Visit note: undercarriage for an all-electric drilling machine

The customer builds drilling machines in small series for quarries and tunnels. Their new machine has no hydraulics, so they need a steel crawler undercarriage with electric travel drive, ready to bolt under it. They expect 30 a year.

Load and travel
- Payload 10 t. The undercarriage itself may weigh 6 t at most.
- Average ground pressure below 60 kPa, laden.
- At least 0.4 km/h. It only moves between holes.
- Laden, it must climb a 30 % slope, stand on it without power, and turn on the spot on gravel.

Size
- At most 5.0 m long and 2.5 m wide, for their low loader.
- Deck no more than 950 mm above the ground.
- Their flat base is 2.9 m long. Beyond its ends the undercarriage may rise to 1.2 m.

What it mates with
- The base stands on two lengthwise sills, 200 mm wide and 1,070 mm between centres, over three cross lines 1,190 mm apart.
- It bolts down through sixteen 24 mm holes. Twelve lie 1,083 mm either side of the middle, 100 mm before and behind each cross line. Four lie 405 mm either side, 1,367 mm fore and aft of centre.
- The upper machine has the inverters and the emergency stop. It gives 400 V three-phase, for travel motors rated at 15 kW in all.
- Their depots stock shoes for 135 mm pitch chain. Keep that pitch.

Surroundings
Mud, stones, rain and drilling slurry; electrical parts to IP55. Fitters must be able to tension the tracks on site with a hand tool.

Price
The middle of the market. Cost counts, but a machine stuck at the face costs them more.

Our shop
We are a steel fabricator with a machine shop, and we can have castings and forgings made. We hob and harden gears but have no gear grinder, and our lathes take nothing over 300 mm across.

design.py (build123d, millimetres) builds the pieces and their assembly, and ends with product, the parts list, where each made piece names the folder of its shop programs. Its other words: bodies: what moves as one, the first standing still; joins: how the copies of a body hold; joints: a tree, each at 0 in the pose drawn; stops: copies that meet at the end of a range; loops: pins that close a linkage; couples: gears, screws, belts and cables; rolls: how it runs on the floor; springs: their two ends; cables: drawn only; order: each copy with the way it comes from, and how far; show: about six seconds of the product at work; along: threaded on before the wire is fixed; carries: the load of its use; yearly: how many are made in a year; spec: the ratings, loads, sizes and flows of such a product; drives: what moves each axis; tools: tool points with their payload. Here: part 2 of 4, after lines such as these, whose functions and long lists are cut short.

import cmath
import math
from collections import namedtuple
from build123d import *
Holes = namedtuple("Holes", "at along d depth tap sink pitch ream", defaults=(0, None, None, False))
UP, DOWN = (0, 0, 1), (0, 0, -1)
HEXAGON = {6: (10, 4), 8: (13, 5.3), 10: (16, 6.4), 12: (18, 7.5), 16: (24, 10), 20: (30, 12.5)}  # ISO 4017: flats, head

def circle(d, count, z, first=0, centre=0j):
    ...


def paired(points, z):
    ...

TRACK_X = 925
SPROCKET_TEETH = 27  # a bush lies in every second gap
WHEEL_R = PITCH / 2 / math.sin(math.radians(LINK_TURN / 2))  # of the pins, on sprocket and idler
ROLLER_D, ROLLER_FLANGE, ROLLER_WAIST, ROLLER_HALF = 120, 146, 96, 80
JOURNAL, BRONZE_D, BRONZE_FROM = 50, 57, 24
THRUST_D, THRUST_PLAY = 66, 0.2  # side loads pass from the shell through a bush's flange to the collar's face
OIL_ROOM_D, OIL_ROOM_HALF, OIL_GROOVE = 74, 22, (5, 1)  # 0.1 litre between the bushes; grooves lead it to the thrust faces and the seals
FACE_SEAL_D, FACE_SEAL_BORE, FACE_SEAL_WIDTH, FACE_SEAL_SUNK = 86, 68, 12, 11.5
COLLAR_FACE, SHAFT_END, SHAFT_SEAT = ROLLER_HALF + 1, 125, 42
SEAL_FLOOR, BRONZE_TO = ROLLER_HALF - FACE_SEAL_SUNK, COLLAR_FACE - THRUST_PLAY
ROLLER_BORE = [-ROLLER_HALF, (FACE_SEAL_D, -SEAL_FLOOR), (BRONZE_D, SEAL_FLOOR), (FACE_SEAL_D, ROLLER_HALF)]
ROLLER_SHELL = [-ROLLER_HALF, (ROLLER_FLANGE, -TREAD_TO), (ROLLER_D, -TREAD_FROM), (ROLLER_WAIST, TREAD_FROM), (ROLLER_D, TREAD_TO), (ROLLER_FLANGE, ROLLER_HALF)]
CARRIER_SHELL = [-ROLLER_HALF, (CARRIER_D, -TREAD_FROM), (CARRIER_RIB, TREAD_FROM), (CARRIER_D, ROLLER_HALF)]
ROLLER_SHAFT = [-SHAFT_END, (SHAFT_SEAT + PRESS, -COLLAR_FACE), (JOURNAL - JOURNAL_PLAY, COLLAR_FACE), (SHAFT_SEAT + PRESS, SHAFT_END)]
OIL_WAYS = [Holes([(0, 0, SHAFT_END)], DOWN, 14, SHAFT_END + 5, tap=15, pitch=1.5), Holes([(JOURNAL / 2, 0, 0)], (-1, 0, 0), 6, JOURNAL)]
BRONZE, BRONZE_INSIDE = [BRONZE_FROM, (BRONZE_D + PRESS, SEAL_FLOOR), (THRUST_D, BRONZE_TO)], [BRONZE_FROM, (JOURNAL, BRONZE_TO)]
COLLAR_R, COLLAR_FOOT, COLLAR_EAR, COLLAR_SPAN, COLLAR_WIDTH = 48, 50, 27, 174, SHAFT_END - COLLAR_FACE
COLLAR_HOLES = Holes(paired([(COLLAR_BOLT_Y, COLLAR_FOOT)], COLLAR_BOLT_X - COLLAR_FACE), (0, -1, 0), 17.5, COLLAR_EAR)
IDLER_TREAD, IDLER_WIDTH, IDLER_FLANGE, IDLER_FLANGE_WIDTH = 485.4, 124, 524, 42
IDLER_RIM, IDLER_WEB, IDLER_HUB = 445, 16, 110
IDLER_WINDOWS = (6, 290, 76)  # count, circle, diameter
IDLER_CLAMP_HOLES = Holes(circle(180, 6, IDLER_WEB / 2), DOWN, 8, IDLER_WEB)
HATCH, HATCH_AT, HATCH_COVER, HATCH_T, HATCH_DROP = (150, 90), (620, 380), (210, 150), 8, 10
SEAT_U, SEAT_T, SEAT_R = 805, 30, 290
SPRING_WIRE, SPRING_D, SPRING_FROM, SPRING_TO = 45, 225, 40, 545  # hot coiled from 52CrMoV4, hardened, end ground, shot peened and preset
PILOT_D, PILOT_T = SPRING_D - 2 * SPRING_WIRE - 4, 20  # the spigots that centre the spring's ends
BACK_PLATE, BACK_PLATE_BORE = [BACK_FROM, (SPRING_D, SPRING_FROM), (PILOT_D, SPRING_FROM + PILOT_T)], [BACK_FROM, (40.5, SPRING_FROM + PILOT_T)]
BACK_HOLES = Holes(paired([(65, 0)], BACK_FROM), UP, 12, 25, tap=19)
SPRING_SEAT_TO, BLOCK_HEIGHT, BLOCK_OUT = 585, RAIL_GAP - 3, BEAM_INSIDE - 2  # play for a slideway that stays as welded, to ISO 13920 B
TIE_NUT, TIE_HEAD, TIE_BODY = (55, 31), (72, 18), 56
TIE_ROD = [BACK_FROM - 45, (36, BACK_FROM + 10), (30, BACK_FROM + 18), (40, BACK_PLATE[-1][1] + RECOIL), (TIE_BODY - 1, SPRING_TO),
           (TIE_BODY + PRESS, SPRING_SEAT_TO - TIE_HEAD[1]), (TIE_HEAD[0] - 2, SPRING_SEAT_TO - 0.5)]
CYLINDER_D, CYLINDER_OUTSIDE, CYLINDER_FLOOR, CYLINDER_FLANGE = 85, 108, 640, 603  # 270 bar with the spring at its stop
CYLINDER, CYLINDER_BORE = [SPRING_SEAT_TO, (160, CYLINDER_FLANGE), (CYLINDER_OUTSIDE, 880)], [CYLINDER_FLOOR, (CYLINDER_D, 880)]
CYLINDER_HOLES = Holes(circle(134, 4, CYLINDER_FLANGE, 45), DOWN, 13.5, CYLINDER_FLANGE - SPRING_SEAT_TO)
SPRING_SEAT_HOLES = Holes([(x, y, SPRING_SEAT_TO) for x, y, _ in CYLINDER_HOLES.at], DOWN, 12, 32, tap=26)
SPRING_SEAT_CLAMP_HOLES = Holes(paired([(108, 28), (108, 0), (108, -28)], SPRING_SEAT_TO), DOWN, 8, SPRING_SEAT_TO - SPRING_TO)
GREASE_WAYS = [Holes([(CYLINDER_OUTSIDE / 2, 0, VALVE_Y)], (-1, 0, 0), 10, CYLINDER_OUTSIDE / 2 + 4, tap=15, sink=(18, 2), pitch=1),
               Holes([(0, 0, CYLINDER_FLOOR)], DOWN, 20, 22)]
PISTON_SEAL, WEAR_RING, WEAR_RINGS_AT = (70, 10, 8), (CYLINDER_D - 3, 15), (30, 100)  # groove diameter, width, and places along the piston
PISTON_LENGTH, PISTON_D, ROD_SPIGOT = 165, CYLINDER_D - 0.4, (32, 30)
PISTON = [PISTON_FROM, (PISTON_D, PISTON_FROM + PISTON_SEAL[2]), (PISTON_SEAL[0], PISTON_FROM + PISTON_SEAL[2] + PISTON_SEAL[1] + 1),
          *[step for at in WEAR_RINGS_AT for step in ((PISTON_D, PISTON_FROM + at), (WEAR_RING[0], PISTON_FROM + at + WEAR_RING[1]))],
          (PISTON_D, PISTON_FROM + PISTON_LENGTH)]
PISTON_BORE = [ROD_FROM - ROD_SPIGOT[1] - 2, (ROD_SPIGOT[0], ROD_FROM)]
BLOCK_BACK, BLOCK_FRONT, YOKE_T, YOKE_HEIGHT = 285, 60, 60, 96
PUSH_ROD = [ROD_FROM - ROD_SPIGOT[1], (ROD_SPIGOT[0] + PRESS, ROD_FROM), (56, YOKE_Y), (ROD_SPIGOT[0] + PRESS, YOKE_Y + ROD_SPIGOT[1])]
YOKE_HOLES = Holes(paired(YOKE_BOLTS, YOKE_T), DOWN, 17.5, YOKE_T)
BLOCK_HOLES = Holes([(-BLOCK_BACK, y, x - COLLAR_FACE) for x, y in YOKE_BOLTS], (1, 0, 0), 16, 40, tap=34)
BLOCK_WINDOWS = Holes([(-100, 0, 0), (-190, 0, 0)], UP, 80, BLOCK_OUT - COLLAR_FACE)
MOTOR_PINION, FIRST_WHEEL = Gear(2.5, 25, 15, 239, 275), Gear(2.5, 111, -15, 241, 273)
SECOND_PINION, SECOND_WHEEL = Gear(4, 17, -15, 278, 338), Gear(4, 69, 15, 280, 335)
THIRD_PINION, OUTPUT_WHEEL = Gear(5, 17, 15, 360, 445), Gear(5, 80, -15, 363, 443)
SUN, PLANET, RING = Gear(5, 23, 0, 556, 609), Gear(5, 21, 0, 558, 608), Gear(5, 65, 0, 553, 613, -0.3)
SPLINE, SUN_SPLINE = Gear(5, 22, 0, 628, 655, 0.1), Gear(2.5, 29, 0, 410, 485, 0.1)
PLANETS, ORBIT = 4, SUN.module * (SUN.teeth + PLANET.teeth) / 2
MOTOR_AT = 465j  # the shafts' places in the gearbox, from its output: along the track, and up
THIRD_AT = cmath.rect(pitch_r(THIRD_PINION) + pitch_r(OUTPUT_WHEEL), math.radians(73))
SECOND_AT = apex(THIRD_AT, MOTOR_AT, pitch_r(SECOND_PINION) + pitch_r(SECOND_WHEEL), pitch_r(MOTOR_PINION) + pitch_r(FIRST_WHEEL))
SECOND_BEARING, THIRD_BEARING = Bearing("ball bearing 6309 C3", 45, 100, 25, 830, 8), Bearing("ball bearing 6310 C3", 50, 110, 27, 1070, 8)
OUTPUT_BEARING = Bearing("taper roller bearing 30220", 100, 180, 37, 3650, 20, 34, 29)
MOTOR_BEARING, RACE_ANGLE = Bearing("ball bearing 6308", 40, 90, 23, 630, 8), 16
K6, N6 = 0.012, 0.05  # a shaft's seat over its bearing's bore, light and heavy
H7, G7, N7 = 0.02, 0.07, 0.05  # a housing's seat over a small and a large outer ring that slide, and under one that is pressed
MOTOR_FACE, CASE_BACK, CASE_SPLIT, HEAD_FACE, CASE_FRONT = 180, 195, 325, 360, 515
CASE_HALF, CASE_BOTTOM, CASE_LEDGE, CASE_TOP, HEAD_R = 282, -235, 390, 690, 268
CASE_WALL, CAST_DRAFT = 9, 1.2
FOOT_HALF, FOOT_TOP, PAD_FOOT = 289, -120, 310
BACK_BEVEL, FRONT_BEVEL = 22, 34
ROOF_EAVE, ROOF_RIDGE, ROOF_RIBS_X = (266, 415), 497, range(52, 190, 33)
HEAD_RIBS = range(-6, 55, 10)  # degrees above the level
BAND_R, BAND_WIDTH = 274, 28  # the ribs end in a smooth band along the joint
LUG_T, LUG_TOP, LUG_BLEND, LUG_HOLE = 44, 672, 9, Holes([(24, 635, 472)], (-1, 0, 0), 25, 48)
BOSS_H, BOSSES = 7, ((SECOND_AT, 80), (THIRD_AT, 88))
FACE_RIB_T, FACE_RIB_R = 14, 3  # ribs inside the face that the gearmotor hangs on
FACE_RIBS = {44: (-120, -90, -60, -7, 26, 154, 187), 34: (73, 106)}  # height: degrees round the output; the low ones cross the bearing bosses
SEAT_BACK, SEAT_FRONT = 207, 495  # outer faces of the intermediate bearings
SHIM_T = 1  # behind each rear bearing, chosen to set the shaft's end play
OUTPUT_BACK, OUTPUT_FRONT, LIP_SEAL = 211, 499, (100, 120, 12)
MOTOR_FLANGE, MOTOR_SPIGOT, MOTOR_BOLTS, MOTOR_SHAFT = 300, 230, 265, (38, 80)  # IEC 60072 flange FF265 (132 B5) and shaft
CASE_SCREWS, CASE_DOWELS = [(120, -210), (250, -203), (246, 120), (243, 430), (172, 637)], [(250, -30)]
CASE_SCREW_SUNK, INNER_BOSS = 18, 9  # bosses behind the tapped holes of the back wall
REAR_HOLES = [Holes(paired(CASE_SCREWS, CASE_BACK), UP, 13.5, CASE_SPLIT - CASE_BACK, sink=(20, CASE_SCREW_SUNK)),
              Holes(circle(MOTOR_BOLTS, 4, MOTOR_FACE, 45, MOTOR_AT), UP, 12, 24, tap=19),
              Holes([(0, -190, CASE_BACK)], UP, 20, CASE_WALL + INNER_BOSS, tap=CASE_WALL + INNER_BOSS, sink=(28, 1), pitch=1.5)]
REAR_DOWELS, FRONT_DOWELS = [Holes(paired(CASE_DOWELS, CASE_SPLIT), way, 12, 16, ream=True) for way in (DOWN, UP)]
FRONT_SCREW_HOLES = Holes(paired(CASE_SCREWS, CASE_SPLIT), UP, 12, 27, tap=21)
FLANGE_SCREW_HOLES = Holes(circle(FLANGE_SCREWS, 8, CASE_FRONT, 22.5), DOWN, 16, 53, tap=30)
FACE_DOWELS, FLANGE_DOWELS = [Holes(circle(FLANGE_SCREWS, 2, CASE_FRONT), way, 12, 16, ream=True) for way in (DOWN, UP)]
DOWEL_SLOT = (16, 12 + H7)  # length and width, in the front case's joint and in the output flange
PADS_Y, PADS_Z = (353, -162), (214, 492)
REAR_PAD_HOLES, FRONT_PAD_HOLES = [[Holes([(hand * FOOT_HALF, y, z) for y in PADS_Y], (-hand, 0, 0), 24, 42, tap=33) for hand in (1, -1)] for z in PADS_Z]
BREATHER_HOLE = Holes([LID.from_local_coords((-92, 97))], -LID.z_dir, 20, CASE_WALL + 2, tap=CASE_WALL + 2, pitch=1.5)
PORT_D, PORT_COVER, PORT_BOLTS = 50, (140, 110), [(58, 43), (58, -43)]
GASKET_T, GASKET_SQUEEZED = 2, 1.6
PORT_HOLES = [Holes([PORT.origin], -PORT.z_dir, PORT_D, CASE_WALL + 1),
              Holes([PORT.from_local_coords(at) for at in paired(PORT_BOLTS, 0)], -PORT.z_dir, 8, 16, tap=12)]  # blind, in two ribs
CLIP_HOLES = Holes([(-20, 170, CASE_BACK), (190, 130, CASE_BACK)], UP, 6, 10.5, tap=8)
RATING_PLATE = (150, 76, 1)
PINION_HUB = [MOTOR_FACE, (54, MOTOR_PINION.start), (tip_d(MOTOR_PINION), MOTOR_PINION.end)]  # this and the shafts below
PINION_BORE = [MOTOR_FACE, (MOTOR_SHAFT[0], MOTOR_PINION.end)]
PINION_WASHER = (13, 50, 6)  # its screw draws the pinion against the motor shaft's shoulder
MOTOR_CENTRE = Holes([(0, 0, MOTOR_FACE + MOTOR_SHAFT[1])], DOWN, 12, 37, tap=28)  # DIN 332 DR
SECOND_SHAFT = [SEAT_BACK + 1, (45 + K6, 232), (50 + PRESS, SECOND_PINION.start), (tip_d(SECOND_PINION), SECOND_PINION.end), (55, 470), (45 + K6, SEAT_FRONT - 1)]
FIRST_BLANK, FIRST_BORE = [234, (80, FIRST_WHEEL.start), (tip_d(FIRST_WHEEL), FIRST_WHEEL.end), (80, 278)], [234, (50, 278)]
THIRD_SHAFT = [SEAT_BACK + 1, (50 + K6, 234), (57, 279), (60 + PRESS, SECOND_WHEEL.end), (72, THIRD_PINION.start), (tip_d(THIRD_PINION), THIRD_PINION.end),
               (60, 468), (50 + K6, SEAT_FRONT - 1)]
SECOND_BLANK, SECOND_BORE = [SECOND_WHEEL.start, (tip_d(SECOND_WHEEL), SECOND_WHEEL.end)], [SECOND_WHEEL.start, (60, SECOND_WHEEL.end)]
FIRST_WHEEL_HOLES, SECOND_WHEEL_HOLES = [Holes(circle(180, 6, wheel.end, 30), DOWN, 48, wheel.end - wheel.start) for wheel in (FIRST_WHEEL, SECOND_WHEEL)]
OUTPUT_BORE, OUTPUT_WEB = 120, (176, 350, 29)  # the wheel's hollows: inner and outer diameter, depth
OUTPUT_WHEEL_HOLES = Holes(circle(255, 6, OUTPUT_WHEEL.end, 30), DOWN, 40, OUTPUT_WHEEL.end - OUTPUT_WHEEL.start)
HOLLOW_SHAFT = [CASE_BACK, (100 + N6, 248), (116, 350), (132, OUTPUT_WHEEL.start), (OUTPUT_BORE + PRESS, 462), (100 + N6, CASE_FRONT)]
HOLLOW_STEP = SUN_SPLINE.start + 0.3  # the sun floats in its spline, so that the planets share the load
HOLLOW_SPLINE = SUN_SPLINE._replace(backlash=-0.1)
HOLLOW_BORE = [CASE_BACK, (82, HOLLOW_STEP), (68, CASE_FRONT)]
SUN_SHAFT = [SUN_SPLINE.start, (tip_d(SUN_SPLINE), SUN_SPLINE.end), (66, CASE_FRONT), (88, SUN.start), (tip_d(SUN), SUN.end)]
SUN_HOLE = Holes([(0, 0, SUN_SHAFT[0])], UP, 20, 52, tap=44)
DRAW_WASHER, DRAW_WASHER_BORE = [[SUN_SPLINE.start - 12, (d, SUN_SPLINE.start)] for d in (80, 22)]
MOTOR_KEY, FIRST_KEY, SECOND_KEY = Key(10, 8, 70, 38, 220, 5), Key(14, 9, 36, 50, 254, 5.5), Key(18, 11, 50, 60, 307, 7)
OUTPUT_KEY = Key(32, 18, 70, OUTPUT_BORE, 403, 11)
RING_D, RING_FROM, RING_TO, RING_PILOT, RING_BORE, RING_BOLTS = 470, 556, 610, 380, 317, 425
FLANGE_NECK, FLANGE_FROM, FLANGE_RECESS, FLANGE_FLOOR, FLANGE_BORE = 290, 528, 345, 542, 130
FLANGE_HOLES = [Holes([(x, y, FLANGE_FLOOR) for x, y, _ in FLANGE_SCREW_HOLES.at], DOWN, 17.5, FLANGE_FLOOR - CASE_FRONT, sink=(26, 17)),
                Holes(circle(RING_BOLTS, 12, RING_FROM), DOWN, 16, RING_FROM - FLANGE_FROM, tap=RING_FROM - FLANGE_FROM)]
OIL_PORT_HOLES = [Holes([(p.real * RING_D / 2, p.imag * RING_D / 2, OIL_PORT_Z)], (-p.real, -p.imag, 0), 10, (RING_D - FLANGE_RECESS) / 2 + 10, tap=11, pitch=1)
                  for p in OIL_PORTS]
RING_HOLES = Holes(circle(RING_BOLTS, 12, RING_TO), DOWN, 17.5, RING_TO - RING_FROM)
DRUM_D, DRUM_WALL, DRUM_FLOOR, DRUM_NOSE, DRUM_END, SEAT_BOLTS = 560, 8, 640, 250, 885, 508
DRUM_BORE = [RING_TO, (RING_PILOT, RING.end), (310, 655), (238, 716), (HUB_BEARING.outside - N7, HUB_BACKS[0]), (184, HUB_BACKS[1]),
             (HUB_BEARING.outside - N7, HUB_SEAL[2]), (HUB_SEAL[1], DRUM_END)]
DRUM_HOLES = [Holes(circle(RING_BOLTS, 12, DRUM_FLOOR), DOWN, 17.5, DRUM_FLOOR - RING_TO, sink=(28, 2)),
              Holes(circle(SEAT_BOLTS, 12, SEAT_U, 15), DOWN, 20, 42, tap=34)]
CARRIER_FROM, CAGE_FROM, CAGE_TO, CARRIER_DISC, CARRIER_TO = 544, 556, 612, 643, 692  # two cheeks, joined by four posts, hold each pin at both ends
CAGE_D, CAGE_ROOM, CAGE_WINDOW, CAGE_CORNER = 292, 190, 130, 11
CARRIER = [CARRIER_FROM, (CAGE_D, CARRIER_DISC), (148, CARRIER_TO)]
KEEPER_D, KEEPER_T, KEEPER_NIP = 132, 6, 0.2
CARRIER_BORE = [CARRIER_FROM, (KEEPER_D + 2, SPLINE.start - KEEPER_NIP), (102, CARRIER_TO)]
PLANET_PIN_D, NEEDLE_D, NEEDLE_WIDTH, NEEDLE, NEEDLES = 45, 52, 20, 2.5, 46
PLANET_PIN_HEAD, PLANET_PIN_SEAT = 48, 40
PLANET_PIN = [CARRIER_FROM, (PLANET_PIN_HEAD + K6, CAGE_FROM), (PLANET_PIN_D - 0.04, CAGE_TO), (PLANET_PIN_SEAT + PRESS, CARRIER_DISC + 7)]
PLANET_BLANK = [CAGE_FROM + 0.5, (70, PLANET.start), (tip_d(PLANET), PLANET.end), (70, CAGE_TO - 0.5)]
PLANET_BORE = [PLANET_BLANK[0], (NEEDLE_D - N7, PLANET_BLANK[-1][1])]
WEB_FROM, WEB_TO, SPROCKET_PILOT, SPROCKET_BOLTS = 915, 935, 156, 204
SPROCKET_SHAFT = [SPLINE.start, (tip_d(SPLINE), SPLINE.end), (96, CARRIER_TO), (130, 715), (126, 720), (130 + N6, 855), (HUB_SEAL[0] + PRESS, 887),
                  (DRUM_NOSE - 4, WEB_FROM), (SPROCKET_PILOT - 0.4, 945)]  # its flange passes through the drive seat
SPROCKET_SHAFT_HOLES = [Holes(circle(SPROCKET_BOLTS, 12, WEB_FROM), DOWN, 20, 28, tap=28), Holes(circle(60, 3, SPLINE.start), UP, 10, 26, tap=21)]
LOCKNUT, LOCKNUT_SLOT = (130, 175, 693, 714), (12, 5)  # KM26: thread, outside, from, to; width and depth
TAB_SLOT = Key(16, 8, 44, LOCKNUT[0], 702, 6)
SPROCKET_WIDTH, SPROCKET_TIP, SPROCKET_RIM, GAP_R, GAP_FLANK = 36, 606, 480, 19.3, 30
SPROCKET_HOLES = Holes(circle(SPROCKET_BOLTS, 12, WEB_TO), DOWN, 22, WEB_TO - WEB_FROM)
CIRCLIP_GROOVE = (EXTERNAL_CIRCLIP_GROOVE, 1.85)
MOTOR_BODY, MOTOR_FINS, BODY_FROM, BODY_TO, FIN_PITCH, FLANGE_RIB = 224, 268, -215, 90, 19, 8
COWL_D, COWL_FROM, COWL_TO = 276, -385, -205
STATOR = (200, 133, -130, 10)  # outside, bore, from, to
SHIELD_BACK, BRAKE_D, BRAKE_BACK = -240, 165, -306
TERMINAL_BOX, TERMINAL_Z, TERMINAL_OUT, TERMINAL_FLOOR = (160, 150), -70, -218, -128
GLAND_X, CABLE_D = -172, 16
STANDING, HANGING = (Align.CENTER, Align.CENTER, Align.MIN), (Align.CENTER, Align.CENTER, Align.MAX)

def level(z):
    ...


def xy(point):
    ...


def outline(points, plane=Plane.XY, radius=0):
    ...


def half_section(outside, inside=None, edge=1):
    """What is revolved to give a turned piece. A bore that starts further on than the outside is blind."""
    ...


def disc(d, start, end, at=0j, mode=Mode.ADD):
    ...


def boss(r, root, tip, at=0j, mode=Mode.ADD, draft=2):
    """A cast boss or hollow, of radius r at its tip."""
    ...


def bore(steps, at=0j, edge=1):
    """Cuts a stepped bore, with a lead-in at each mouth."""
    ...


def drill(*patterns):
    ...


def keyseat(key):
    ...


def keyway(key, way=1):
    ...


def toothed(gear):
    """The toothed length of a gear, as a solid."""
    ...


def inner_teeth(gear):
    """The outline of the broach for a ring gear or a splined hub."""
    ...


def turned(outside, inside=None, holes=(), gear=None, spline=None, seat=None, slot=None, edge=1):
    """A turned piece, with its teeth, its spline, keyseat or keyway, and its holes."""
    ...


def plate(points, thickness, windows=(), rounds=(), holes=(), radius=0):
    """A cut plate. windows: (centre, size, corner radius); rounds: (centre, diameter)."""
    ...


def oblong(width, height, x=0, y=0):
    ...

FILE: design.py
# ======== Rollers, idler and tensioner

def oil_room():
    disc(OIL_ROOM_D, -OIL_ROOM_HALF, OIL_ROOM_HALF, mode=Mode.SUBTRACT)


def shell(outside):
    with BuildPart() as piece:
        revolve(half_section(outside, ROLLER_BORE), Axis.Z)
        oil_room()
    return piece.part


def make_roller_shell():
    return shell(ROLLER_SHELL)


def make_carrier_shell():
    return shell(CARRIER_SHELL)


def make_roller_shaft():
    return turned(ROLLER_SHAFT, holes=OIL_WAYS)


def make_bronze_bush():
    wide, deep = OIL_GROOVE
    with BuildPart() as bush:
        revolve(half_section(BRONZE, BRONZE_INSIDE, edge=0.5), Axis.Z)
        with Locations((0, 0, BRONZE_TO)):
            Box(JOURNAL + 2 * deep, wide, BRONZE_TO - BRONZE_FROM, align=HANGING, mode=Mode.SUBTRACT)
            Box(THRUST_D + 2, wide, deep, align=HANGING, mode=Mode.SUBTRACT)
    return bush.part


def shaft_seat(width):
    """Cuts the shaft's seat into a collar or a slide block, and the seal's groove round its thrust face."""
    inner, outer = THRUST_D / 2, FACE_SEAL_D / 2
    bore([0, (SHAFT_SEAT, width + 2)])
    revolve(outline([(inner, 0), (outer + 1, 0), (outer, 1), (outer, FACE_SEAL_SUNK), (inner, FACE_SEAL_SUNK)], Plane.XZ), Axis.Z, mode=Mode.SUBTRACT)


def collar_casting(stock=3):
    ear = COLLAR_FOOT - COLLAR_EAR - stock
    with BuildPart() as collar:
        with BuildSketch(level(-stock)):
            with BuildLine():
                half = [(COLLAR_R + 1, 0), (COLLAR_R + 1, ear), (COLLAR_SPAN / 2, ear), (COLLAR_SPAN / 2, COLLAR_FOOT + stock)]
                FilletPolyline(*half, *[(-x, y) for x, y in half[::-1]], radius=4)
                CenterArc((0, 0), COLLAR_R + 1, 180, 180)
            make_face()
        extrude(amount=COLLAR_WIDTH + stock, taper=CAST_DRAFT)
    return collar.part


def collar_spot_faces():
    return Holes([(x, -COLLAR_R, z) for x, _, z in COLLAR_HOLES.at], (0, 1, 0), 36, COLLAR_R + COLLAR_FOOT - COLLAR_EAR)


def make_roller_collar():
    with BuildPart() as collar:
        add(collar_casting())
        split(bisect_by=Plane.XY, keep=Keep.TOP)
        split(bisect_by=Plane.XZ.offset(-COLLAR_FOOT), keep=Keep.TOP)
        shaft_seat(COLLAR_WIDTH)
        drill(COLLAR_HOLES, collar_spot_faces())
    return collar.part


def idler_casting(stock=3):
    half = [(0, ROLLER_HALF + stock), (IDLER_HUB / 2 - 3, ROLLER_HALF + stock), (IDLER_HUB / 2 + 3, IDLER_WEB / 2), (IDLER_RIM / 2 - 6, IDLER_WEB / 2),
            (IDLER_RIM / 2, IDLER_WIDTH / 2), (IDLER_TREAD / 2 + stock, IDLER_WIDTH / 2), (IDLER_TREAD / 2 + stock + 1, IDLER_FLANGE_WIDTH / 2 + stock),
            (IDLER_FLANGE / 2 + stock, IDLER_FLANGE_WIDTH / 2 + stock)]
    count, ring, d = IDLER_WINDOWS
    with BuildPart() as wheel:
        with BuildSketch(Plane.XZ) as section:
            add(outline(half + [(IDLER_FLANGE / 2 + stock + 1, 0)] + [(r, -z) for r, z in half[::-1]]))
            fillet([v for v in section.vertices() if abs(abs(v.Y) - IDLER_WEB / 2) < 0.1], 12)
        revolve(axis=Axis.Z)
        for x, y, _ in circle(ring, count, 0, 30):
            for way in (1, -1):
                boss(d / 2, way * IDLER_WEB, 0, complex(x, y), Mode.SUBTRACT, draft=5)
    return wheel.part


def make_idler_wheel():
    rim = [-ROLLER_HALF, (IDLER_TREAD, -IDLER_FLANGE_WIDTH / 2), (IDLER_FLANGE, IDLER_FLANGE_WIDTH / 2), (IDLER_TREAD, ROLLER_HALF)]
    with BuildPart() as wheel:
        add(idler_casting())
        revolve(half_section(rim, ROLLER_BORE), Axis.Z, mode=Mode.INTERSECT)
        oil_room()
        drill(IDLER_CLAMP_HOLES)
    return wheel.part


def make_slide_block():
    with BuildPart() as block:
        extrude(outline(oblong(BLOCK_BACK + BLOCK_FRONT, BLOCK_HEIGHT, (BLOCK_FRONT - BLOCK_BACK) / 2)), BLOCK_OUT - COLLAR_FACE)
        shaft_seat(BLOCK_OUT - COLLAR_FACE)
        drill(BLOCK_HOLES, BLOCK_WINDOWS)
    return block.part


def make_yoke():
    with BuildPart() as yoke:
        Box(2 * BLOCK_OUT - 5, YOKE_HEIGHT, YOKE_T, align=STANDING)
        bore([0, (ROD_SPIGOT[0], YOKE_T + 2)])
        drill(YOKE_HOLES)
    return yoke.part


def make_push_rod():
    return turned(PUSH_ROD)


def make_piston():
    return turned(PISTON, PISTON_BORE, edge=0.5)


def make_grease_cylinder():
    return turned(CYLINDER, CYLINDER_BORE, [CYLINDER_HOLES, *GREASE_WAYS])


def spring_seat_outline():
    """A disc for the spring, with two ears that run between the seat rails."""
    with BuildSketch() as seat:
        Circle(SPRING_D / 2 - 2)
        Rectangle(2 * BLOCK_OUT, BLOCK_HEIGHT)
        fillet(seat.vertices(), 11)
    return seat.sketch


SPRING_SEAT_BORE = [SPRING_TO - 2, (TIE_BODY, SPRING_SEAT_TO - TIE_HEAD[1]), (TIE_HEAD[0], SPRING_SEAT_TO)]


def make_spring_seat():
    with BuildPart() as seat:
        extrude(level(SPRING_TO) * spring_seat_outline(), SPRING_SEAT_TO - SPRING_TO)
        bore(SPRING_SEAT_BORE)
        drill(SPRING_SEAT_HOLES, SPRING_SEAT_CLAMP_HOLES)
    return seat.part


def make_spring_pilot():
    return make_ring(TIE_BODY + 2, PILOT_D, PILOT_T)


def make_recoil_spring():
    return make_ring(SPRING_D - 2 * SPRING_WIRE, SPRING_D, SPRING_TO - SPRING_FROM)


def make_tie_rod():
    return turned(TIE_ROD)


def make_back_plate():
    return turned(BACK_PLATE, BACK_PLATE_BORE, [BACK_HOLES])


# ======== Gearbox

def case_outline(z, inset=0):
    """The gearbox seen along its shafts: a box under a round head with a flat top."""
    r, top = HEAD_R - inset, CASE_TOP - inset
    crown = math.sqrt(r ** 2 - (top - MOTOR_AT.imag) ** 2)
    side = [(r, MOTOR_AT.imag), (r, CASE_LEDGE - inset), (CASE_HALF - inset, CASE_LEDGE - inset), (CASE_HALF - inset, CASE_BOTTOM + inset)]
    with BuildSketch(level(z)) as sketch:
        with BuildLine():
            FilletPolyline(*side, *[(-x, y) for x, y in side[::-1]], radius=6)
            RadiusArc((crown, top), side[0], r)
            RadiusArc((-r, MOTOR_AT.imag), (-crown, top), r)
            Line((-crown, top), (crown, top))
        make_face()
        fillet(sketch.vertices().group_by(Axis.Y)[-1], 60)
    return sketch.sketch


def gable_outline(z, inset=0):
    """The deep part of the front case, under its sloping roof."""
    side = [(CASE_HALF - inset, CASE_BOTTOM + inset), (CASE_HALF - inset, CASE_LEDGE - inset), (ROOF_EAVE[0] - inset, CASE_LEDGE - inset),
            (ROOF_EAVE[0] - inset, ROOF_EAVE[1] - inset)]
    return outline(side + [(0, ROOF_RIDGE - inset)] + [(-x, y) for x, y in side[::-1]], level(z), 6)


def drawn(sketch, to, mode=Mode.ADD):
    """Extrudes a level sketch to the height given, with a pattern's draft."""
    face = sketch.face()
    start = face.center().Z
    solid = Solid.extrude_taper(face, (0, 0, abs(to - start)), CAST_DRAFT)
    add(solid if (solid.center().Z > start) == (to > start) else solid.mirror(level(start)), mode=mode)


def bevel(face, way, size, inset=0):
    """Takes off both upright edges of a case's face between the corner pads."""
    for hand in (1, -1):
        x = CASE_HALF - inset - abs(face - CASE_SPLIT) * math.tan(math.radians(CAST_DRAFT))
        wedge = [(hand * (x - size - 5), face + way * 5), (hand * (x + 15), face + way * 5), (hand * (x + 15), face - way * (size + 15))]
        extrude(outline(wedge, Plane.XZ.offset(inset - FOOT_TOP)), PAD_FOOT - FOOT_TOP + 2 * inset, dir=(0, 1, 0), mode=Mode.SUBTRACT)


def case_outside(end, rib_end):
    """The foot rail and the ribs round the head."""
    drawn(outline(oblong(2 * FOOT_HALF, FOOT_TOP - CASE_BOTTOM - 20, y=(FOOT_TOP + CASE_BOTTOM) / 2 + 10), level(CASE_SPLIT), 6), end)
    for angle in HEAD_RIBS if rib_end else ():
        for turn in (angle, 180 - angle):
            boss(13, CASE_SPLIT, rib_end, MOTOR_AT + cmath.rect(HEAD_R - 11, math.radians(turn)), draft=CAST_DRAFT)


def case_room(floor, way, size):
    """The hollow of one case half, less its screw columns and corner posts."""
    with BuildPart() as room:
        if way < 0:
            drawn(case_outline(CASE_SPLIT, CASE_WALL), floor)
        else:
            drawn(case_outline(CASE_SPLIT, CASE_WALL), HEAD_FACE - CASE_WALL)
            split(bisect_by=Plane.XZ.offset(-CASE_LEDGE + 2), keep=Keep.BOTTOM)
            drawn(gable_outline(CASE_SPLIT, CASE_WALL), floor)
        bevel(floor, way, size - 5, CASE_WALL)
        for x, y, _ in paired(CASE_SCREWS + CASE_DOWELS, 0):
            boss(28 if abs(x) > 245 else 20, floor, CASE_SPLIT, complex(x, y), Mode.SUBTRACT, CAST_DRAFT)
        for x, y, _ in paired([(CASE_HALF - 20, y) for y in PADS_Y], 0):
            drawn(outline(oblong(60, 64, x, y), level(floor), 10), floor - way * 30, Mode.SUBTRACT)
    return room.part


def band_outline():
    with BuildSketch(level(CASE_SPLIT)) as band:
        with Locations(xy(MOTOR_AT)):
            Circle(BAND_R)
            Rectangle(2 * BAND_R, BAND_R, align=(Align.CENTER, Align.MAX))
        with Locations((0, CASE_TOP - 1)):
            Rectangle(2 * CASE_HALF, CASE_TOP - CASE_LEDGE + 4, align=(Align.CENTER, Align.MAX), mode=Mode.INTERSECT)
        fillet(band.vertices().group_by(Axis.Y)[-1], 60)
    return band.sketch


def rear_outside():
    with BuildPart() as case:
        drawn(case_outline(CASE_SPLIT), CASE_BACK)
        case_outside(CASE_BACK, CASE_BACK)
        drawn(band_outline(), CASE_SPLIT - BAND_WIDTH)
        bevel(CASE_BACK, -1, BACK_BEVEL)
        boss(198, CASE_BACK, MOTOR_FACE, MOTOR_AT, draft=8)
    return case.part

def rear_room():
    floor = CASE_BACK + CASE_WALL
    with BuildPart() as room:
        add(case_room(floor, -1, BACK_BEVEL))
        for at, mouth, steps in REAR_SEATS:
            boss(steps[0][0] / 2 + 16, floor, mouth, at, Mode.SUBTRACT)
        for holes in (CLIP_HOLES, *REAR_HOLES[1:]):
            for x, y, _ in holes.at:
                boss(holes.d / 2 + 7, floor, floor + INNER_BOSS, complex(x, y), Mode.SUBTRACT, draft=20)
    return room.part


def bearing_seats(blind, output, way, shim=0):
    """Each shaft's place with the diameters and depths of its seat, from the inside of the case outward."""
    seats = [(at, blind - way * bearing.width, [(bearing.outside + H7, blind + way * shim), (bearing.outside - 16, blind + way * (shim + 2))])
             for at, bearing in ((SECOND_AT, SECOND_BEARING), (THIRD_AT, THIRD_BEARING))]
    return seats + [(0j, output - way * OUTPUT_BEARING.width, [(OUTPUT_BEARING.outside + G7, output + way * shim), (LIP_SEAL[1], output + way * 16)])]


REAR_SEATS, FRONT_SEATS = bearing_seats(SEAT_BACK, OUTPUT_BACK, -1, SHIM_T), bearing_seats(SEAT_FRONT, OUTPUT_FRONT, 1)


def cut_seats(seats, way):
    for at, mouth, steps in seats:
        for d, floor in steps:
            disc(d, mouth, floor, at, Mode.SUBTRACT)
        boss(steps[0][0] / 2, mouth, mouth + way, at, Mode.SUBTRACT, draft=45)


def dowel_slot(dowels):
    with BuildSketch(Plane(dowels.at[1], Vector(dowels.at[0]) - Vector(dowels.at[1]), dowels.along)) as slot:
        SlotOverall(*DOWEL_SLOT)
    return slot.sketch


def hole_and_slot(dowels):
    """What goes over two dowels: a hole that places the piece, and a slot in line with it that clocks it."""
    drill(dowels._replace(at=dowels.at[:1]))
    extrude(dowel_slot(dowels), dowels.depth, mode=Mode.SUBTRACT)


def make_rear_case():
    with BuildPart() as case:
        add(rear_outside())
        add(rear_room(), mode=Mode.SUBTRACT)
        cut_seats(REAR_SEATS, -1)
        bore([MOTOR_FACE, (MOTOR_SPIGOT, 240)], MOTOR_AT)
        drill(*REAR_HOLES, REAR_DOWELS, *REAR_PAD_HOLES, BREATHER_HOLE, CLIP_HOLES)
    return case.part


def front_outside():
    with BuildPart() as case:
        drawn(case_outline(CASE_SPLIT), HEAD_FACE)
        split(bisect_by=Plane.XZ.offset(-CASE_LEDGE - 10), keep=Keep.BOTTOM)
        fillet([e for e in case.edges().group_by(Axis.Z)[-1] if e.center().Y > CASE_LEDGE + 11], 8)
        drawn(gable_outline(CASE_SPLIT), CASE_FRONT)
        case_outside(CASE_FRONT, None)
        for x in ROOF_RIBS_X:
            for hand in (1, -1):
                roof = complex(hand * x, ROOF_RIDGE - (ROOF_RIDGE - ROOF_EAVE[1]) * x / ROOF_EAVE[0] - 9)
                boss(11, HEAD_FACE - 5, CASE_FRONT, roof, draft=CAST_DRAFT)
        drawn(outline(oblong(LUG_T + 4, LUG_TOP - ROOF_RIDGE + 24, y=(LUG_TOP + ROOF_RIDGE) / 2 - 12), level(HEAD_FACE - 9), 6), CASE_FRONT)
        near = [e for e in case.edges() if abs(e.center().X) < LUG_T and ROOF_EAVE[1] < e.center().Y < LUG_TOP + 1 and e.center().Z < CASE_FRONT - 1]
        fillet([e for e in near if e.center().Z < HEAD_FACE + 1 or e.center().Y < ROOF_RIDGE], LUG_BLEND)
        corner = [(LUG_TOP + 5, CASE_FRONT - 38), (LUG_TOP + 5, CASE_FRONT + 5), (LUG_TOP - 38, CASE_FRONT + 5)]
        extrude(outline(corner, Plane.YZ), LUG_T, both=True, mode=Mode.SUBTRACT)
        bevel(CASE_FRONT, 1, FRONT_BEVEL)
        for at, r in BOSSES:
            boss(r - 4, CASE_FRONT, CASE_FRONT + BOSS_H, at, draft=30)
    return case.part


def face_rib(floor, high):
    """A drafted rib from the output's axis outward, with the strip of wall that it blends into."""
    tip = FACE_RIB_T / 2 - high * math.tan(math.radians(CAST_DRAFT))
    half = [(FACE_RIB_T, CASE_FRONT), (FACE_RIB_T, floor), (FACE_RIB_T / 2, floor), (tip, floor - high)]
    with BuildPart() as rib:
        extrude(outline([(hand * y, z) for hand in (1, -1) for y, z in half[::hand]], Plane.YZ, FACE_RIB_R), ROOF_RIDGE, dir=(1, 0, 0))
    return rib.part


def front_room():
    floor = CASE_FRONT - CASE_WALL
    with BuildPart() as room:
        add(case_room(floor, 1, FRONT_BEVEL))
        for (at, mouth, steps), rim in zip(FRONT_SEATS, (16, 16, 42)):
            boss(steps[0][0] / 2 + rim, floor, mouth, at, Mode.SUBTRACT)
        for high, angles in FACE_RIBS.items():
            for angle in angles:
                add(face_rib(floor, high), rotation=(0, 0, angle), mode=Mode.SUBTRACT)
        for bolt in PORT_HOLES[1].at[:2]:
            boss(14, floor, CASE_SPLIT + 30, complex(CASE_HALF - CASE_WALL + 1, bolt.Y), Mode.SUBTRACT, CAST_DRAFT)
    return room.part


def make_front_case():
    with BuildPart() as case:
        add(front_outside())
        add(front_room(), mode=Mode.SUBTRACT)
        cut_seats(FRONT_SEATS, 1)
        drill(FRONT_SCREW_HOLES, FACE_DOWELS, FLANGE_SCREW_HOLES, *FRONT_PAD_HOLES, LUG_HOLE, *PORT_HOLES)
        hole_and_slot(FRONT_DOWELS)
    return case.part


def make_inspection_cover():
    return plate(oblong(*PORT_COVER), HATCH_T, rounds=[(at, 9) for at in paired(PORT_BOLTS, 0)], radius=12)


def make_cover_gasket():
    return plate(oblong(*PORT_COVER), GASKET_T, rounds=[((0, 0), PORT_D)] + [(at, 9) for at in paired(PORT_BOLTS, 0)], radius=12)


def make_rating_plate():
    return plate(oblong(*RATING_PLATE[:2]), RATING_PLATE[2], radius=5)


def make_motor_pinion():
    return turned(PINION_HUB, PINION_BORE, gear=MOTOR_PINION, slot=MOTOR_KEY)


def make_pinion_washer():
    return make_ring(*PINION_WASHER)


def make_first_wheel():
    return turned(FIRST_BLANK, FIRST_BORE, [FIRST_WHEEL_HOLES], gear=FIRST_WHEEL, slot=FIRST_KEY)


def make_second_shaft():
    return turned(SECOND_SHAFT, gear=SECOND_PINION, seat=FIRST_KEY)


def make_second_wheel():
    return turned(SECOND_BLANK, SECOND_BORE, [SECOND_WHEEL_HOLES], gear=SECOND_WHEEL, slot=SECOND_KEY)


def make_third_shaft():
    return turned(THIRD_SHAFT, gear=THIRD_PINION, seat=SECOND_KEY)


def make_output_wheel():
    inner, outer, depth = OUTPUT_WEB
    with BuildPart() as wheel:
        add(toothed(OUTPUT_WHEEL))
        for face in (OUTPUT_WHEEL.start, OUTPUT_WHEEL.end):
            revolve(outline(oblong((outer - inner) / 2, 2 * depth, (outer + inner) / 4, face), Plane.XZ, 3), Axis.Z, mode=Mode.SUBTRACT)
        bore([OUTPUT_WHEEL.start, (OUTPUT_BORE, OUTPUT_WHEEL.end)])
        keyway(OUTPUT_KEY)
        drill(OUTPUT_WHEEL_HOLES)
    return wheel.part


def make_hollow_shaft():
    with BuildPart() as shaft:
        revolve(half_section(HOLLOW_SHAFT, HOLLOW_BORE), Axis.Z)
        extrude(outline(inner_teeth(HOLLOW_SPLINE), level(HOLLOW_STEP)), CASE_FRONT - HOLLOW_STEP, dir=UP, mode=Mode.SUBTRACT)
        keyseat(OUTPUT_KEY)
    return shaft.part


def make_sun_shaft():
    return turned(SUN_SHAFT, holes=[SUN_HOLE], gear=SUN, spline=SUN_SPLINE)


def make_draw_washer():
    return turned(DRAW_WASHER, DRAW_WASHER_BORE)


# ======== Final drive

FLANGE = [CASE_FRONT, (FLANGE_NECK, FLANGE_FROM), (RING_D, RING_FROM)]
FLANGE_INSIDE = [CASE_FRONT, (FLANGE_BORE, FLANGE_FLOOR), (FLANGE_RECESS, RING.start), (RING_PILOT, RING_FROM)]
RING_OUTSIDE = [RING.start, (RING_PILOT - 0.1, RING_FROM), (RING_D, RING_TO), (RING_PILOT - 0.1, RING.end)]
CARRIER_SPLINE = SPLINE._replace(backlash=-0.1)
PLANET_PIN_HOLES = Holes(circle(2 * ORBIT, PLANETS, CARRIER_FROM), UP, PLANET_PIN_SEAT, CARRIER_DISC - CARRIER_FROM, sink=(PLANET_PIN_HEAD, CAGE_FROM - CARRIER_FROM))


def make_output_flange():
    with BuildPart() as flange:
        revolve(half_section(FLANGE, FLANGE_INSIDE), Axis.Z)
        drill(*FLANGE_HOLES, *OIL_PORT_HOLES)
        hole_and_slot(FLANGE_DOWELS)
        for port in OIL_PORT_HOLES:  # the drill's point runs out in the floor
            with Locations(Plane(port.at[0], z_dir=port.along).offset(port.depth)):
                Cone((port.d - port.pitch) / 2, 0, 0.3 * (port.d - port.pitch), align=STANDING, mode=Mode.SUBTRACT)
    return flange.part


def make_ring_gear():
    with BuildPart() as ring:
        revolve(half_section(RING_OUTSIDE), Axis.Z)
        disc(RING_BORE, RING.start, RING.end, mode=Mode.SUBTRACT)
        extrude(outline(inner_teeth(RING), level(RING.start)), RING.end - RING.start, dir=UP, mode=Mode.SUBTRACT)
        drill(RING_HOLES)
    return ring.part


def make_planet_gear():
    return turned(PLANET_BLANK, PLANET_BORE, gear=PLANET)


def make_planet_pin():
    groove, width = CIRCLIP_GROOVE
    with BuildPart() as pin:
        revolve(half_section(PLANET_PIN, edge=0.5), Axis.Z)
        revolve(outline(oblong(4, width, groove / 2 + 2, CARRIER_DISC + width / 2), Plane.XZ), Axis.Z, mode=Mode.SUBTRACT)
    return pin.part


def cage_window(k, inset=0):
    """The opening for the kth planet, seen from the carrier's rim."""
    out = cmath.rect(1, 2 * math.pi * k / PLANETS)
    with BuildSketch(Plane((*xy(out * CAGE_D / 2), (CAGE_FROM + CAGE_TO) / 2), UP, (*xy(-out), 0))) as window:
        RectangleRounded(CAGE_TO - CAGE_FROM - 2 * inset, CAGE_WINDOW - 2 * inset, CAGE_CORNER)
    return window.sketch


def make_planet_carrier():
    with BuildPart() as carrier:
        revolve(half_section(CARRIER, CARRIER_BORE), Axis.Z)
        disc(CAGE_ROOM, CAGE_FROM, CAGE_TO, mode=Mode.SUBTRACT)
        for k in range(PLANETS):
            extrude(cage_window(k), CAGE_D / 2, mode=Mode.SUBTRACT)
        extrude(outline(inner_teeth(CARRIER_SPLINE), level(CAGE_TO)), CARRIER_TO - CAGE_TO, dir=UP, mode=Mode.SUBTRACT)
        drill(PLANET_PIN_HOLES)
    return carrier.part


def make_carrier_keeper():
    with BuildPart() as keeper:
        Cylinder(KEEPER_D / 2, KEEPER_T, align=STANDING)
        drill(Holes([(x, y, 0) for x, y, _ in SPROCKET_SHAFT_HOLES[1].at], UP, 11, KEEPER_T))
    return keeper.part


def make_sprocket_shaft():
    return turned(SPROCKET_SHAFT, holes=SPROCKET_SHAFT_HOLES, spline=SPLINE, seat=TAB_SLOT)


def drum_casting(stock=3):
    """A cup that is open toward the track, with the bearing barrel rising from its floor."""
    r, nose = DRUM_D / 2, DRUM_NOSE / 2 + stock
    section = [(0, RING_TO - stock), (r + 1, RING_TO - stock), (r - 3, SEAT_U + stock), (r - 3 - DRUM_WALL, SEAT_U + stock), (r - 7 - DRUM_WALL, DRUM_FLOOR),
               (178, DRUM_FLOOR), (175, 672), (146, 676), (143, 722), (nose + 4, 734), (nose, DRUM_END + stock), (0, DRUM_END + stock)]
    with BuildPart() as drum:
        with BuildSketch(Plane.XZ) as half:
            add(outline(section))
            fillet([v for v in half.vertices() if DRUM_FLOOR - 1 < v.Y < 750], 8)
        revolve(axis=Axis.Z)
        for x, y, _ in DRUM_HOLES[1].at:
            boss(20, DRUM_FLOOR - 2, SEAT_U + stock, complex(x, y), draft=CAST_DRAFT)
    return drum.part


def make_hub_drum():
    with BuildPart() as drum:
        add(drum_casting())
        machined = [(0, RING_TO), (DRUM_D, RING_TO), (DRUM_D, SEAT_U), (DRUM_NOSE / 2 - 0.05, SEAT_U), (DRUM_NOSE / 2 - 0.05, DRUM_END - 1),
                    (DRUM_NOSE / 2 - 1.05, DRUM_END), (0, DRUM_END)]
        revolve(outline(machined, Plane.XZ), Axis.Z, mode=Mode.INTERSECT)
        bore(DRUM_BORE)
        drill(*DRUM_HOLES)
    return drum.part


def tooth_gap(z, r=GAP_R):
    """The gap round the bush on +x: a seat between two straight flanks."""
    seat = WHEEL_R + cmath.rect(r, math.radians(90 + GAP_FLANK))
    mouth = seat + cmath.rect(45, math.radians(GAP_FLANK))
    with BuildSketch(level(z)) as gap:
        with BuildLine():
            ThreePointArc(xy(seat), (WHEEL_R - r, 0), xy(seat.conjugate()))
            Polyline(*map(xy, (seat.conjugate(), mouth.conjugate(), mouth, seat)))
        make_face()
    return gap.sketch


def sprocket_section(stock=0):
    half = [(SPROCKET_PILOT / 2 - stock, WEB_TO - TRACK_X), (SPROCKET_RIM / 2 - 8, WEB_TO - TRACK_X), (SPROCKET_RIM / 2, SPROCKET_WIDTH / 2),
            (SPROCKET_TIP / 2 + stock, SPROCKET_WIDTH / 2)]
    return [(r, TRACK_X + z) for r, z in half] + [(r, TRACK_X - z) for r, z in half[::-1]]


def make_sprocket():
    gap = tooth_gap(0)
    with BuildPart() as sprocket:
        revolve(outline(sprocket_section(), Plane.XZ), Axis.Z)
        with BuildSketch(level(TRACK_X)):
            with PolarLocations(0, SPROCKET_TEETH):
                add(gap)
        extrude(amount=SPROCKET_WIDTH, both=True, mode=Mode.SUBTRACT)
        bore([WEB_FROM, (SPROCKET_PILOT, WEB_TO)])
        drill(SPROCKET_HOLES)
    return sprocket.part


# ======== Bought: brake motor, about its own axis, with the terminal box toward -x

def make_motor_housing():
    with BuildPart() as housing:
        with BuildSketch(level(BODY_FROM)):
            with GridLocations(FIN_PITCH, 0, 9, 1):
                Rectangle(5, MOTOR_FINS)
            with GridLocations(0, FIN_PITCH, 1, 8):
                Rectangle(MOTOR_FINS, 5)
            Circle(MOTOR_BODY / 2)
        extrude(amount=BODY_TO - BODY_FROM)
        envelope = [(0, BODY_FROM), (MOTOR_FINS / 2, BODY_FROM), (MOTOR_FINS / 2, BODY_TO - 35), (MOTOR_BODY / 2 + 1, BODY_TO), (0, BODY_TO)]
        revolve(outline(envelope, Plane.XZ), Axis.Z, mode=Mode.INTERSECT)
        with Locations(Plane((0, 100, TERMINAL_Z), z_dir=(0, 1, 0))):
            Cone(22, 17, 42, align=STANDING)
        with Locations(Rot(0, 0, 48) * Pos(0, 118, TERMINAL_Z + 15)):
            Box(50, 34, 110)
        with BuildSketch(Plane.YZ.offset(-80)):
            with Locations((0, TERMINAL_Z)):
                RectangleRounded(120, 120, 10)
        extrude(amount=TERMINAL_FLOOR + 80)
        extrude(outline(oblong(*TERMINAL_BOX, y=TERMINAL_Z), Plane.YZ.offset(TERMINAL_FLOOR), 12), TERMINAL_FLOOR - TERMINAL_OUT, dir=(-1, 0, 0))
        room = oblong(*[side - 10 for side in TERMINAL_BOX], y=TERMINAL_Z)
        extrude(outline(room, Plane.YZ.offset(TERMINAL_FLOOR - 8), 8), 100, dir=(-1, 0, 0), mode=Mode.SUBTRACT)
        disc(STATOR[0], BODY_FROM, BODY_TO, mode=Mode.SUBTRACT)
        drill(Holes([(GLAND_X, -TERMINAL_BOX[0] / 2, TERMINAL_Z)], (0, 1, 0), 32, 6),
              Holes([(-150, 0, TERMINAL_Z - 60)], DOWN, 8, 20), Holes([(-140, 0, TERMINAL_Z + 45)], (1, 0, 0), 22, 45))
    return housing.part


def make_motor_flange():
    face = MOTOR_FACE
    section = [(23, face - 6), (100, face - 6), (100, face + 4), (MOTOR_SPIGOT / 2 - 0.08, face + 4), (MOTOR_SPIGOT / 2 - 0.08, face), (MOTOR_FLANGE / 2, face),
               (MOTOR_FLANGE / 2, face - 14), (116, face - 14), (106, BODY_TO + 25), (118, BODY_TO + 15), (118, BODY_TO), (97, BODY_TO), (97, face - 20),
               (56, face - 20), (54, face - 40), (45, face - 40), (45, face - 17), (23, face - 17)]
    with BuildPart() as flange:
        revolve(outline(section, Plane.XZ), Axis.Z)
        rib = [(104, BODY_TO + 15), (116, BODY_TO + 15), (MOTOR_FLANGE / 2 - 5, face - 14), (104, face - 14)]
        for plane in (Plane.XZ, Plane.YZ):  # four ribs on the neck, between the bolts
            for side in (-1, 1):
                extrude(outline([(side * r, z) for r, z in rib], plane), FLANGE_RIB / 2, both=True)
        drill(Holes(circle(MOTOR_BOLTS, 4, face, 45), DOWN, 14.5, 14))
    return flange.part


def make_motor_shield():
    return turned([SHIELD_BACK, (MOTOR_BODY, BODY_FROM)], [SHIELD_BACK, (70, BODY_FROM - MOTOR_BEARING.width), (MOTOR_BEARING.outside, BODY_FROM)])


def make_motor_stator():
    outside, inside, start, end = STATOR
    with BuildPart() as core:
        with BuildSketch(level(start)):
            Circle(outside / 2)
            Circle(inside / 2, mode=Mode.SUBTRACT)
            with PolarLocations(inside / 2 + 9, 36):
                Rectangle(20, 6, mode=Mode.SUBTRACT)
        extrude(amount=end - start)
    return core.part


def make_motor_winding():
    _, inside, start, end = STATOR
    with BuildPart() as winding:
        with BuildSketch(level(start - 12)):
            with PolarLocations(inside / 2 + 11, 36):
                Rectangle(16, 6)
        extrude(amount=end - start + 24)
        for z in (start - 24, end + 24):
            revolve(outline(oblong(24, 36, inside / 2 + 13, z), Plane.XZ, 5), Axis.Z)
    return winding.part


def make_motor_rotor():
    _, inside, start, end = STATOR
    shaft = [COWL_FROM + 25, (30, SHIELD_BACK), (40, BODY_FROM), (48, start - 16), (120, start), (inside - 1, end), (120, end + 16), (48, MOTOR_FACE - 40),
             (40, MOTOR_FACE - 12), (45, MOTOR_FACE), (MOTOR_SHAFT[0] + K6, MOTOR_FACE + MOTOR_SHAFT[1])]
    return turned(shaft, holes=[MOTOR_CENTRE], seat=MOTOR_KEY)


def make_brake_magnet():
    with BuildPart() as magnet:
        revolve(half_section([BRAKE_BACK, (BRAKE_D, SHIELD_BACK - 11.3)], [BRAKE_BACK, (56, SHIELD_BACK - 11.3)]), Axis.Z)
        for x, y, _ in circle(145, 3, 0, 90):
            disc(13, SHIELD_BACK - 12, SHIELD_BACK, complex(x, y))
    return magnet.part


def make_brake_disc():
    return turned([SHIELD_BACK - 30, (48, SHIELD_BACK - 11.15), (128, SHIELD_BACK - 0.15)], [SHIELD_BACK - 30, (30, SHIELD_BACK - 0.15)])


def make_motor_fan():
    with BuildPart() as fan:
        disc(52, COWL_FROM + 25, BRAKE_BACK - 8)
        disc(190, BRAKE_BACK - 11, BRAKE_BACK - 8)
        with BuildSketch(level(BRAKE_BACK - 11)):
            with PolarLocations(66, 9):
                Rectangle(86, 3)
        extrude(amount=-36)
        disc(30, COWL_FROM, BRAKE_BACK, mode=Mode.SUBTRACT)
    return fan.part


def make_motor_cowl():
    r = COWL_D / 2
    with BuildPart() as cowl:
        for inset, mode in ((0, Mode.ADD), (2, Mode.SUBTRACT)):
            with BuildSketch(Plane.XZ) as half:
                add(outline([(0, COWL_FROM + inset), (r - 26 - inset, COWL_FROM + inset), (r - 2 - inset, COWL_FROM + 38), (r - 2 - inset, COWL_TO - 62),
                             (r - inset, COWL_TO - 58), (r - inset, COWL_TO), (0, COWL_TO)]))
                fillet([v for v in half.vertices() if v.X > 1 and v.Y < COWL_FROM + 40], 16 - inset)
            revolve(axis=Axis.Z, mode=mode)
        with BuildSketch(level(COWL_FROM)):
            with Locations(*[(16 * i, 16 * j) for i in range(-5, 6) for j in range(-5, 6) if 2 < i * i + j * j < 33]):
                Rectangle(11, 11)
        extrude(amount=3, mode=Mode.SUBTRACT)
        for way in (1, -1):
            with Locations(Plane((0, way * MOTOR_FINS / 2, COWL_TO - 7), z_dir=(0, way, 0))):
                Cylinder(6, 9, align=STANDING)
    return cowl.part


def make_terminal_lid():
    with BuildPart() as lid:
        extrude(outline(oblong(*[side + 10 for side in TERMINAL_BOX]), radius=14), 7)
        extrude(outline(oblong(*[side - 14 for side in TERMINAL_BOX]), level(7), 14), 14, taper=20)
        with Locations((0, 0, 7)):
            with GridLocations(TERMINAL_BOX[0] - 8, TERMINAL_BOX[1] - 8, 2, 2):
                Cylinder(4.5, 4, align=STANDING)
        extrude(outline(oblong(*[side - 30 for side in TERMINAL_BOX]), radius=8), 17, mode=Mode.SUBTRACT)
    return lid.part


def make_terminal_board():
    """Six winding studs and the earth stud, with the brake's rectifier beside them."""
    with BuildPart() as board:
        Box(82, 50, 14, align=STANDING)
        with GridLocations(26, 24, 3, 2):
            Cylinder(3, 32, align=STANDING)
        with Locations((0, -38)):
            Box(46, 26, 20, align=STANDING)
        with Locations((-45, 0)):
            Cylinder(5, 22, align=STANDING)
    return board.part


def make_lifting_eye():
    with BuildPart() as eye:
        Cone(15, 11, 12, align=STANDING)
        with Locations((0, 0, 36)):
            Torus(24, 6.5, rotation=(90, 0, 0))
    return eye.part


def make_cable_gland():
    with BuildPart() as gland:
        revolve(half_section([-5, (32, 0), (34, 26)]), Axis.Z)
        with BuildSketch():
            RegularPolygon(18, 6, major_radius=False)
        extrude(amount=8)
        disc(CABLE_D + 0.4, -5, 26, mode=Mode.SUBTRACT)
    return gland.part


# ======== Bought: standard parts

def make_hex_bolt(d, length):
    flats, head = HEXAGON[d]
    with BuildPart() as bolt:
        with BuildSketch():
            RegularPolygon(flats / 2, 6, major_radius=False)
        extrude(amount=head)
        Cone(flats / 2 + head * 1.25, flats / 2 - 0.05, head, align=STANDING, mode=Mode.INTERSECT)
        Cylinder(d / 2, length, align=HANGING)
    return bolt.part


def make_cap_screw(d, length):
    with BuildPart() as screw:
        Cylinder(0.75 * d, d, align=STANDING)
        Cylinder(d / 2, length, align=HANGING)
        with BuildSketch(level(d)):
            RegularPolygon(d / 2 - 1, 6, major_radius=False)
        extrude(amount=-0.55 * d, mode=Mode.SUBTRACT)
    return screw.part


def make_nut(d, flats, height):
    with BuildPart() as nut:
        with BuildSketch():
            RegularPolygon(flats / 2, 6, major_radius=False)
            Circle(d / 2, mode=Mode.SUBTRACT)
        extrude(amount=height)
    return nut.part


def make_screw_plug(d, length, collar, height):
    with BuildPart() as plug:
        Cylinder(collar / 2, height, align=STANDING)
        Cylinder(d / 2, length, align=HANGING)
        with BuildSketch(level(height)):
            RegularPolygon(d / 4, 6, major_radius=False)
        extrude(amount=-height - 2, mode=Mode.SUBTRACT)
    return plug.part


def make_taper_plug():
    """Its 1:16 thread is drawn plain, at the major diameter"""
    with BuildPart() as plug:
        Cylinder(5, 8, align=HANGING)
        with BuildSketch():
            RegularPolygon(2.5, 6, major_radius=False)
        extrude(amount=-4, mode=Mode.SUBTRACT)
    return plug.part


def make_grease_valve():
    """A check valve under a grease nipple. Undone by a turn, it lets the grease out."""
    with BuildPart() as valve:
        revolve(half_section([-11, (10, 0), (13, 14), (5, 18), (6.5, 22.5)], edge=0.5), Axis.Z)
        with BuildSketch(level(3)):
            RegularPolygon(7, 6, major_radius=False)
        extrude(amount=10)
    return valve.part


def make_ring(inside, outside, width):
    with BuildPart() as ring:
        Cylinder(outside / 2, width, align=STANDING)
        Cylinder(inside / 2, width, align=STANDING, mode=Mode.SUBTRACT)
    return ring.part


def make_sealing_ring(d, outside, thickness):
    return make_ring(d + 0.2, outside, thickness)


def make_shim(inside, outside):
    return make_ring(inside, outside - 0.2, SHIM_T)


def make_key(key):
    with BuildPart() as piece:
        with BuildSketch(Plane.YZ.offset(key.shaft / 2 - key.sunk)):
            with Locations((0, key.middle)):
                SlotOverall(key.length, key.width, rotation=90)
        extrude(amount=key.height)
    return piece.part


def taper_rollers(bearing):
    """The rollers' mean diameter, their lean and taper, and the height of the cones' apex and its distance from them."""
    d, middle = 0.235 * (bearing.outside - bearing.bore), (bearing.outside + bearing.bore) / 4
    race = math.radians(RACE_ANGLE)
    taper = math.atan(d * math.sin(race) / (2 * middle + d * math.cos(race)))
    reach = middle / math.sin(race - taper)
    return d, race - taper, taper, bearing.width - 0.53 * bearing.cone - reach * math.cos(race - taper), reach


def make_outer_ring(bearing):
    """A bearing's outer ring, with its back on z = 0."""
    r, depth, width = bearing.outside / 2, (bearing.outside - bearing.bore) / 2, bearing.width
    with BuildPart() as ring:
        if bearing.cup:
            slope, apex_z = math.tan(math.radians(RACE_ANGLE)), taper_rollers(bearing)[3]
            Cylinder(r, bearing.cup, align=STANDING)
            fillet(ring.edges().sort_by(Axis.Z)[0], 2.5)
            Cone(0.04 - apex_z * slope, 0.04 + (bearing.cup - apex_z) * slope, bearing.cup, align=STANDING, mode=Mode.SUBTRACT)
        else:
            revolve(half_section([0, (2 * r, width)], [0, (2 * r - 0.6 * depth, width)]), Axis.Z)
            with Locations((0, 0, width / 2)):
                Torus(r - depth / 2, 0.3 * depth + 0.05, mode=Mode.SUBTRACT)
    return ring.part


def make_inner_ring(bearing):
    """A bearing's inner ring, with its balls or rollers and their cage."""
    r, depth, width = bearing.bore / 2, (bearing.outside - bearing.bore) / 2, bearing.width
    with BuildPart() as ring:
        if bearing.cup:
            d, lean, taper, apex_z, reach = taper_rollers(bearing)
            long, front, low, high = 0.68 * bearing.cone, *[width - share * bearing.cone for share in (1, 0.87, 0.19)]
            small, large = [(z - apex_z) * math.tan(lean - taper) + 0.05 for z in (low, high)]
            cage = [(r + depth / 2 + share * d + way * 0.41 * bearing.cone * math.tan(lean), (low + high) / 2 + way * 0.41 * bearing.cone)
                    for share, way in ((0.08, -1), (0.2, -1), (0.2, 1), (0.08, 1))]
            revolve(outline(cage, Plane.XZ), Axis.Z)
            with Locations(*[Rot(0, 0, 360 * k / bearing.count) * Pos(0, 0, apex_z) * Rot(0, math.degrees(lean), 0) * Pos(0, 0, reach) for k in range(bearing.count)]):
                Cone((reach - long / 2) * math.tan(taper), (reach + long / 2) * math.tan(taper), long)
            revolve(outline([(r, front), (small + 0.12 * d, front), (small + 0.12 * d, low), (small, low), (large, high), (large + 0.35 * d, high),
                             (large + 0.35 * d, width), (r, width)], Plane.XZ), Axis.Z)
            fillet(ring.edges().filter_by(GeomType.CIRCLE).group_by(Axis.Z)[-1].sort_by(SortBy.RADIUS)[0], 3)
        else:
            revolve(half_section([0, (2 * r + 0.6 * depth, width)], [0, (2 * r, width)]), Axis.Z)
            revolve(outline(oblong(0.25 * depth, 2, r + depth / 2, width / 2), Plane.XZ), Axis.Z)
            with Locations(*circle(2 * r + depth, bearing.count, width / 2)):
                Sphere(0.3 * depth)
    return ring.part


def make_needle_cup():
    with BuildPart() as cup:
        disc(NEEDLE_D, 0, NEEDLE_WIDTH)
        fillet(cup.edges().filter_by(GeomType.CIRCLE), 0.8)
        disc(PLANET_PIN_D + 2 * NEEDLE, 1, NEEDLE_WIDTH - 1, mode=Mode.SUBTRACT)
        disc(PLANET_PIN_D + 1, 0, NEEDLE_WIDTH, mode=Mode.SUBTRACT)
    return cup.part

def make_needle_cage():
    with BuildPart() as cage:
        disc(PLANET_PIN_D + 1.5 * NEEDLE, 1.1, NEEDLE_WIDTH - 1.1)
        disc(PLANET_PIN_D + 0.6 * NEEDLE, 0, NEEDLE_WIDTH, mode=Mode.SUBTRACT)
        with Locations(*circle(PLANET_PIN_D + NEEDLE, NEEDLES, NEEDLE_WIDTH / 2)):
            Cylinder(NEEDLE / 2 - 0.01, NEEDLE_WIDTH - 3.6)
    return cage.part


def make_piston_seal():
    """A U-cup with its heel on z = 0."""
    inside, width, _ = PISTON_SEAL
    shares = [(0.5, 0.55), (0.3, 1), (0.12, 1), (0, 0.82), (0, 0.06), (0.07, 0), (0.93, 0), (0.98, 0.06), (0.95, 0.4), (1, 0.82), (0.88, 1), (0.7, 1)]
    with BuildPart() as seal:
        revolve(outline([((inside + a * (CYLINDER_D - inside)) / 2, b * width) for a, b in shares], Plane.XZ), Axis.Z)
    return seal.part


def make_lip_seal():
    inside, outside, width = LIP_SEAL
    shares = [(1, 0), (1, 1), (0.72, 1), (0.72, 0.28), (0.36, 0.28), (0.4, 0.95), (0.27, 0.95), (0, 0.72), (0.24, 0.28), (0.26, 0)]
    with BuildPart() as seal:
        revolve(outline([((inside + a * (outside - inside)) / 2, b * width) for a, b in shares], Plane.XZ), Axis.Z)
    return seal.part


def make_locknut():
    thread, outside, start, end = LOCKNUT
    with BuildPart() as nut:
        revolve(outline([(thread / 2, start), (outside / 2, start), (outside / 2, end - 7), (outside / 2 - 10, end), (thread / 2, end)], Plane.XZ), Axis.Z)
        with Locations((0, 0, start)):
            with PolarLocations(outside / 2, 4):
                Box(2 * LOCKNUT_SLOT[1], LOCKNUT_SLOT[0], end - start, align=STANDING, mode=Mode.SUBTRACT)
    return nut.part
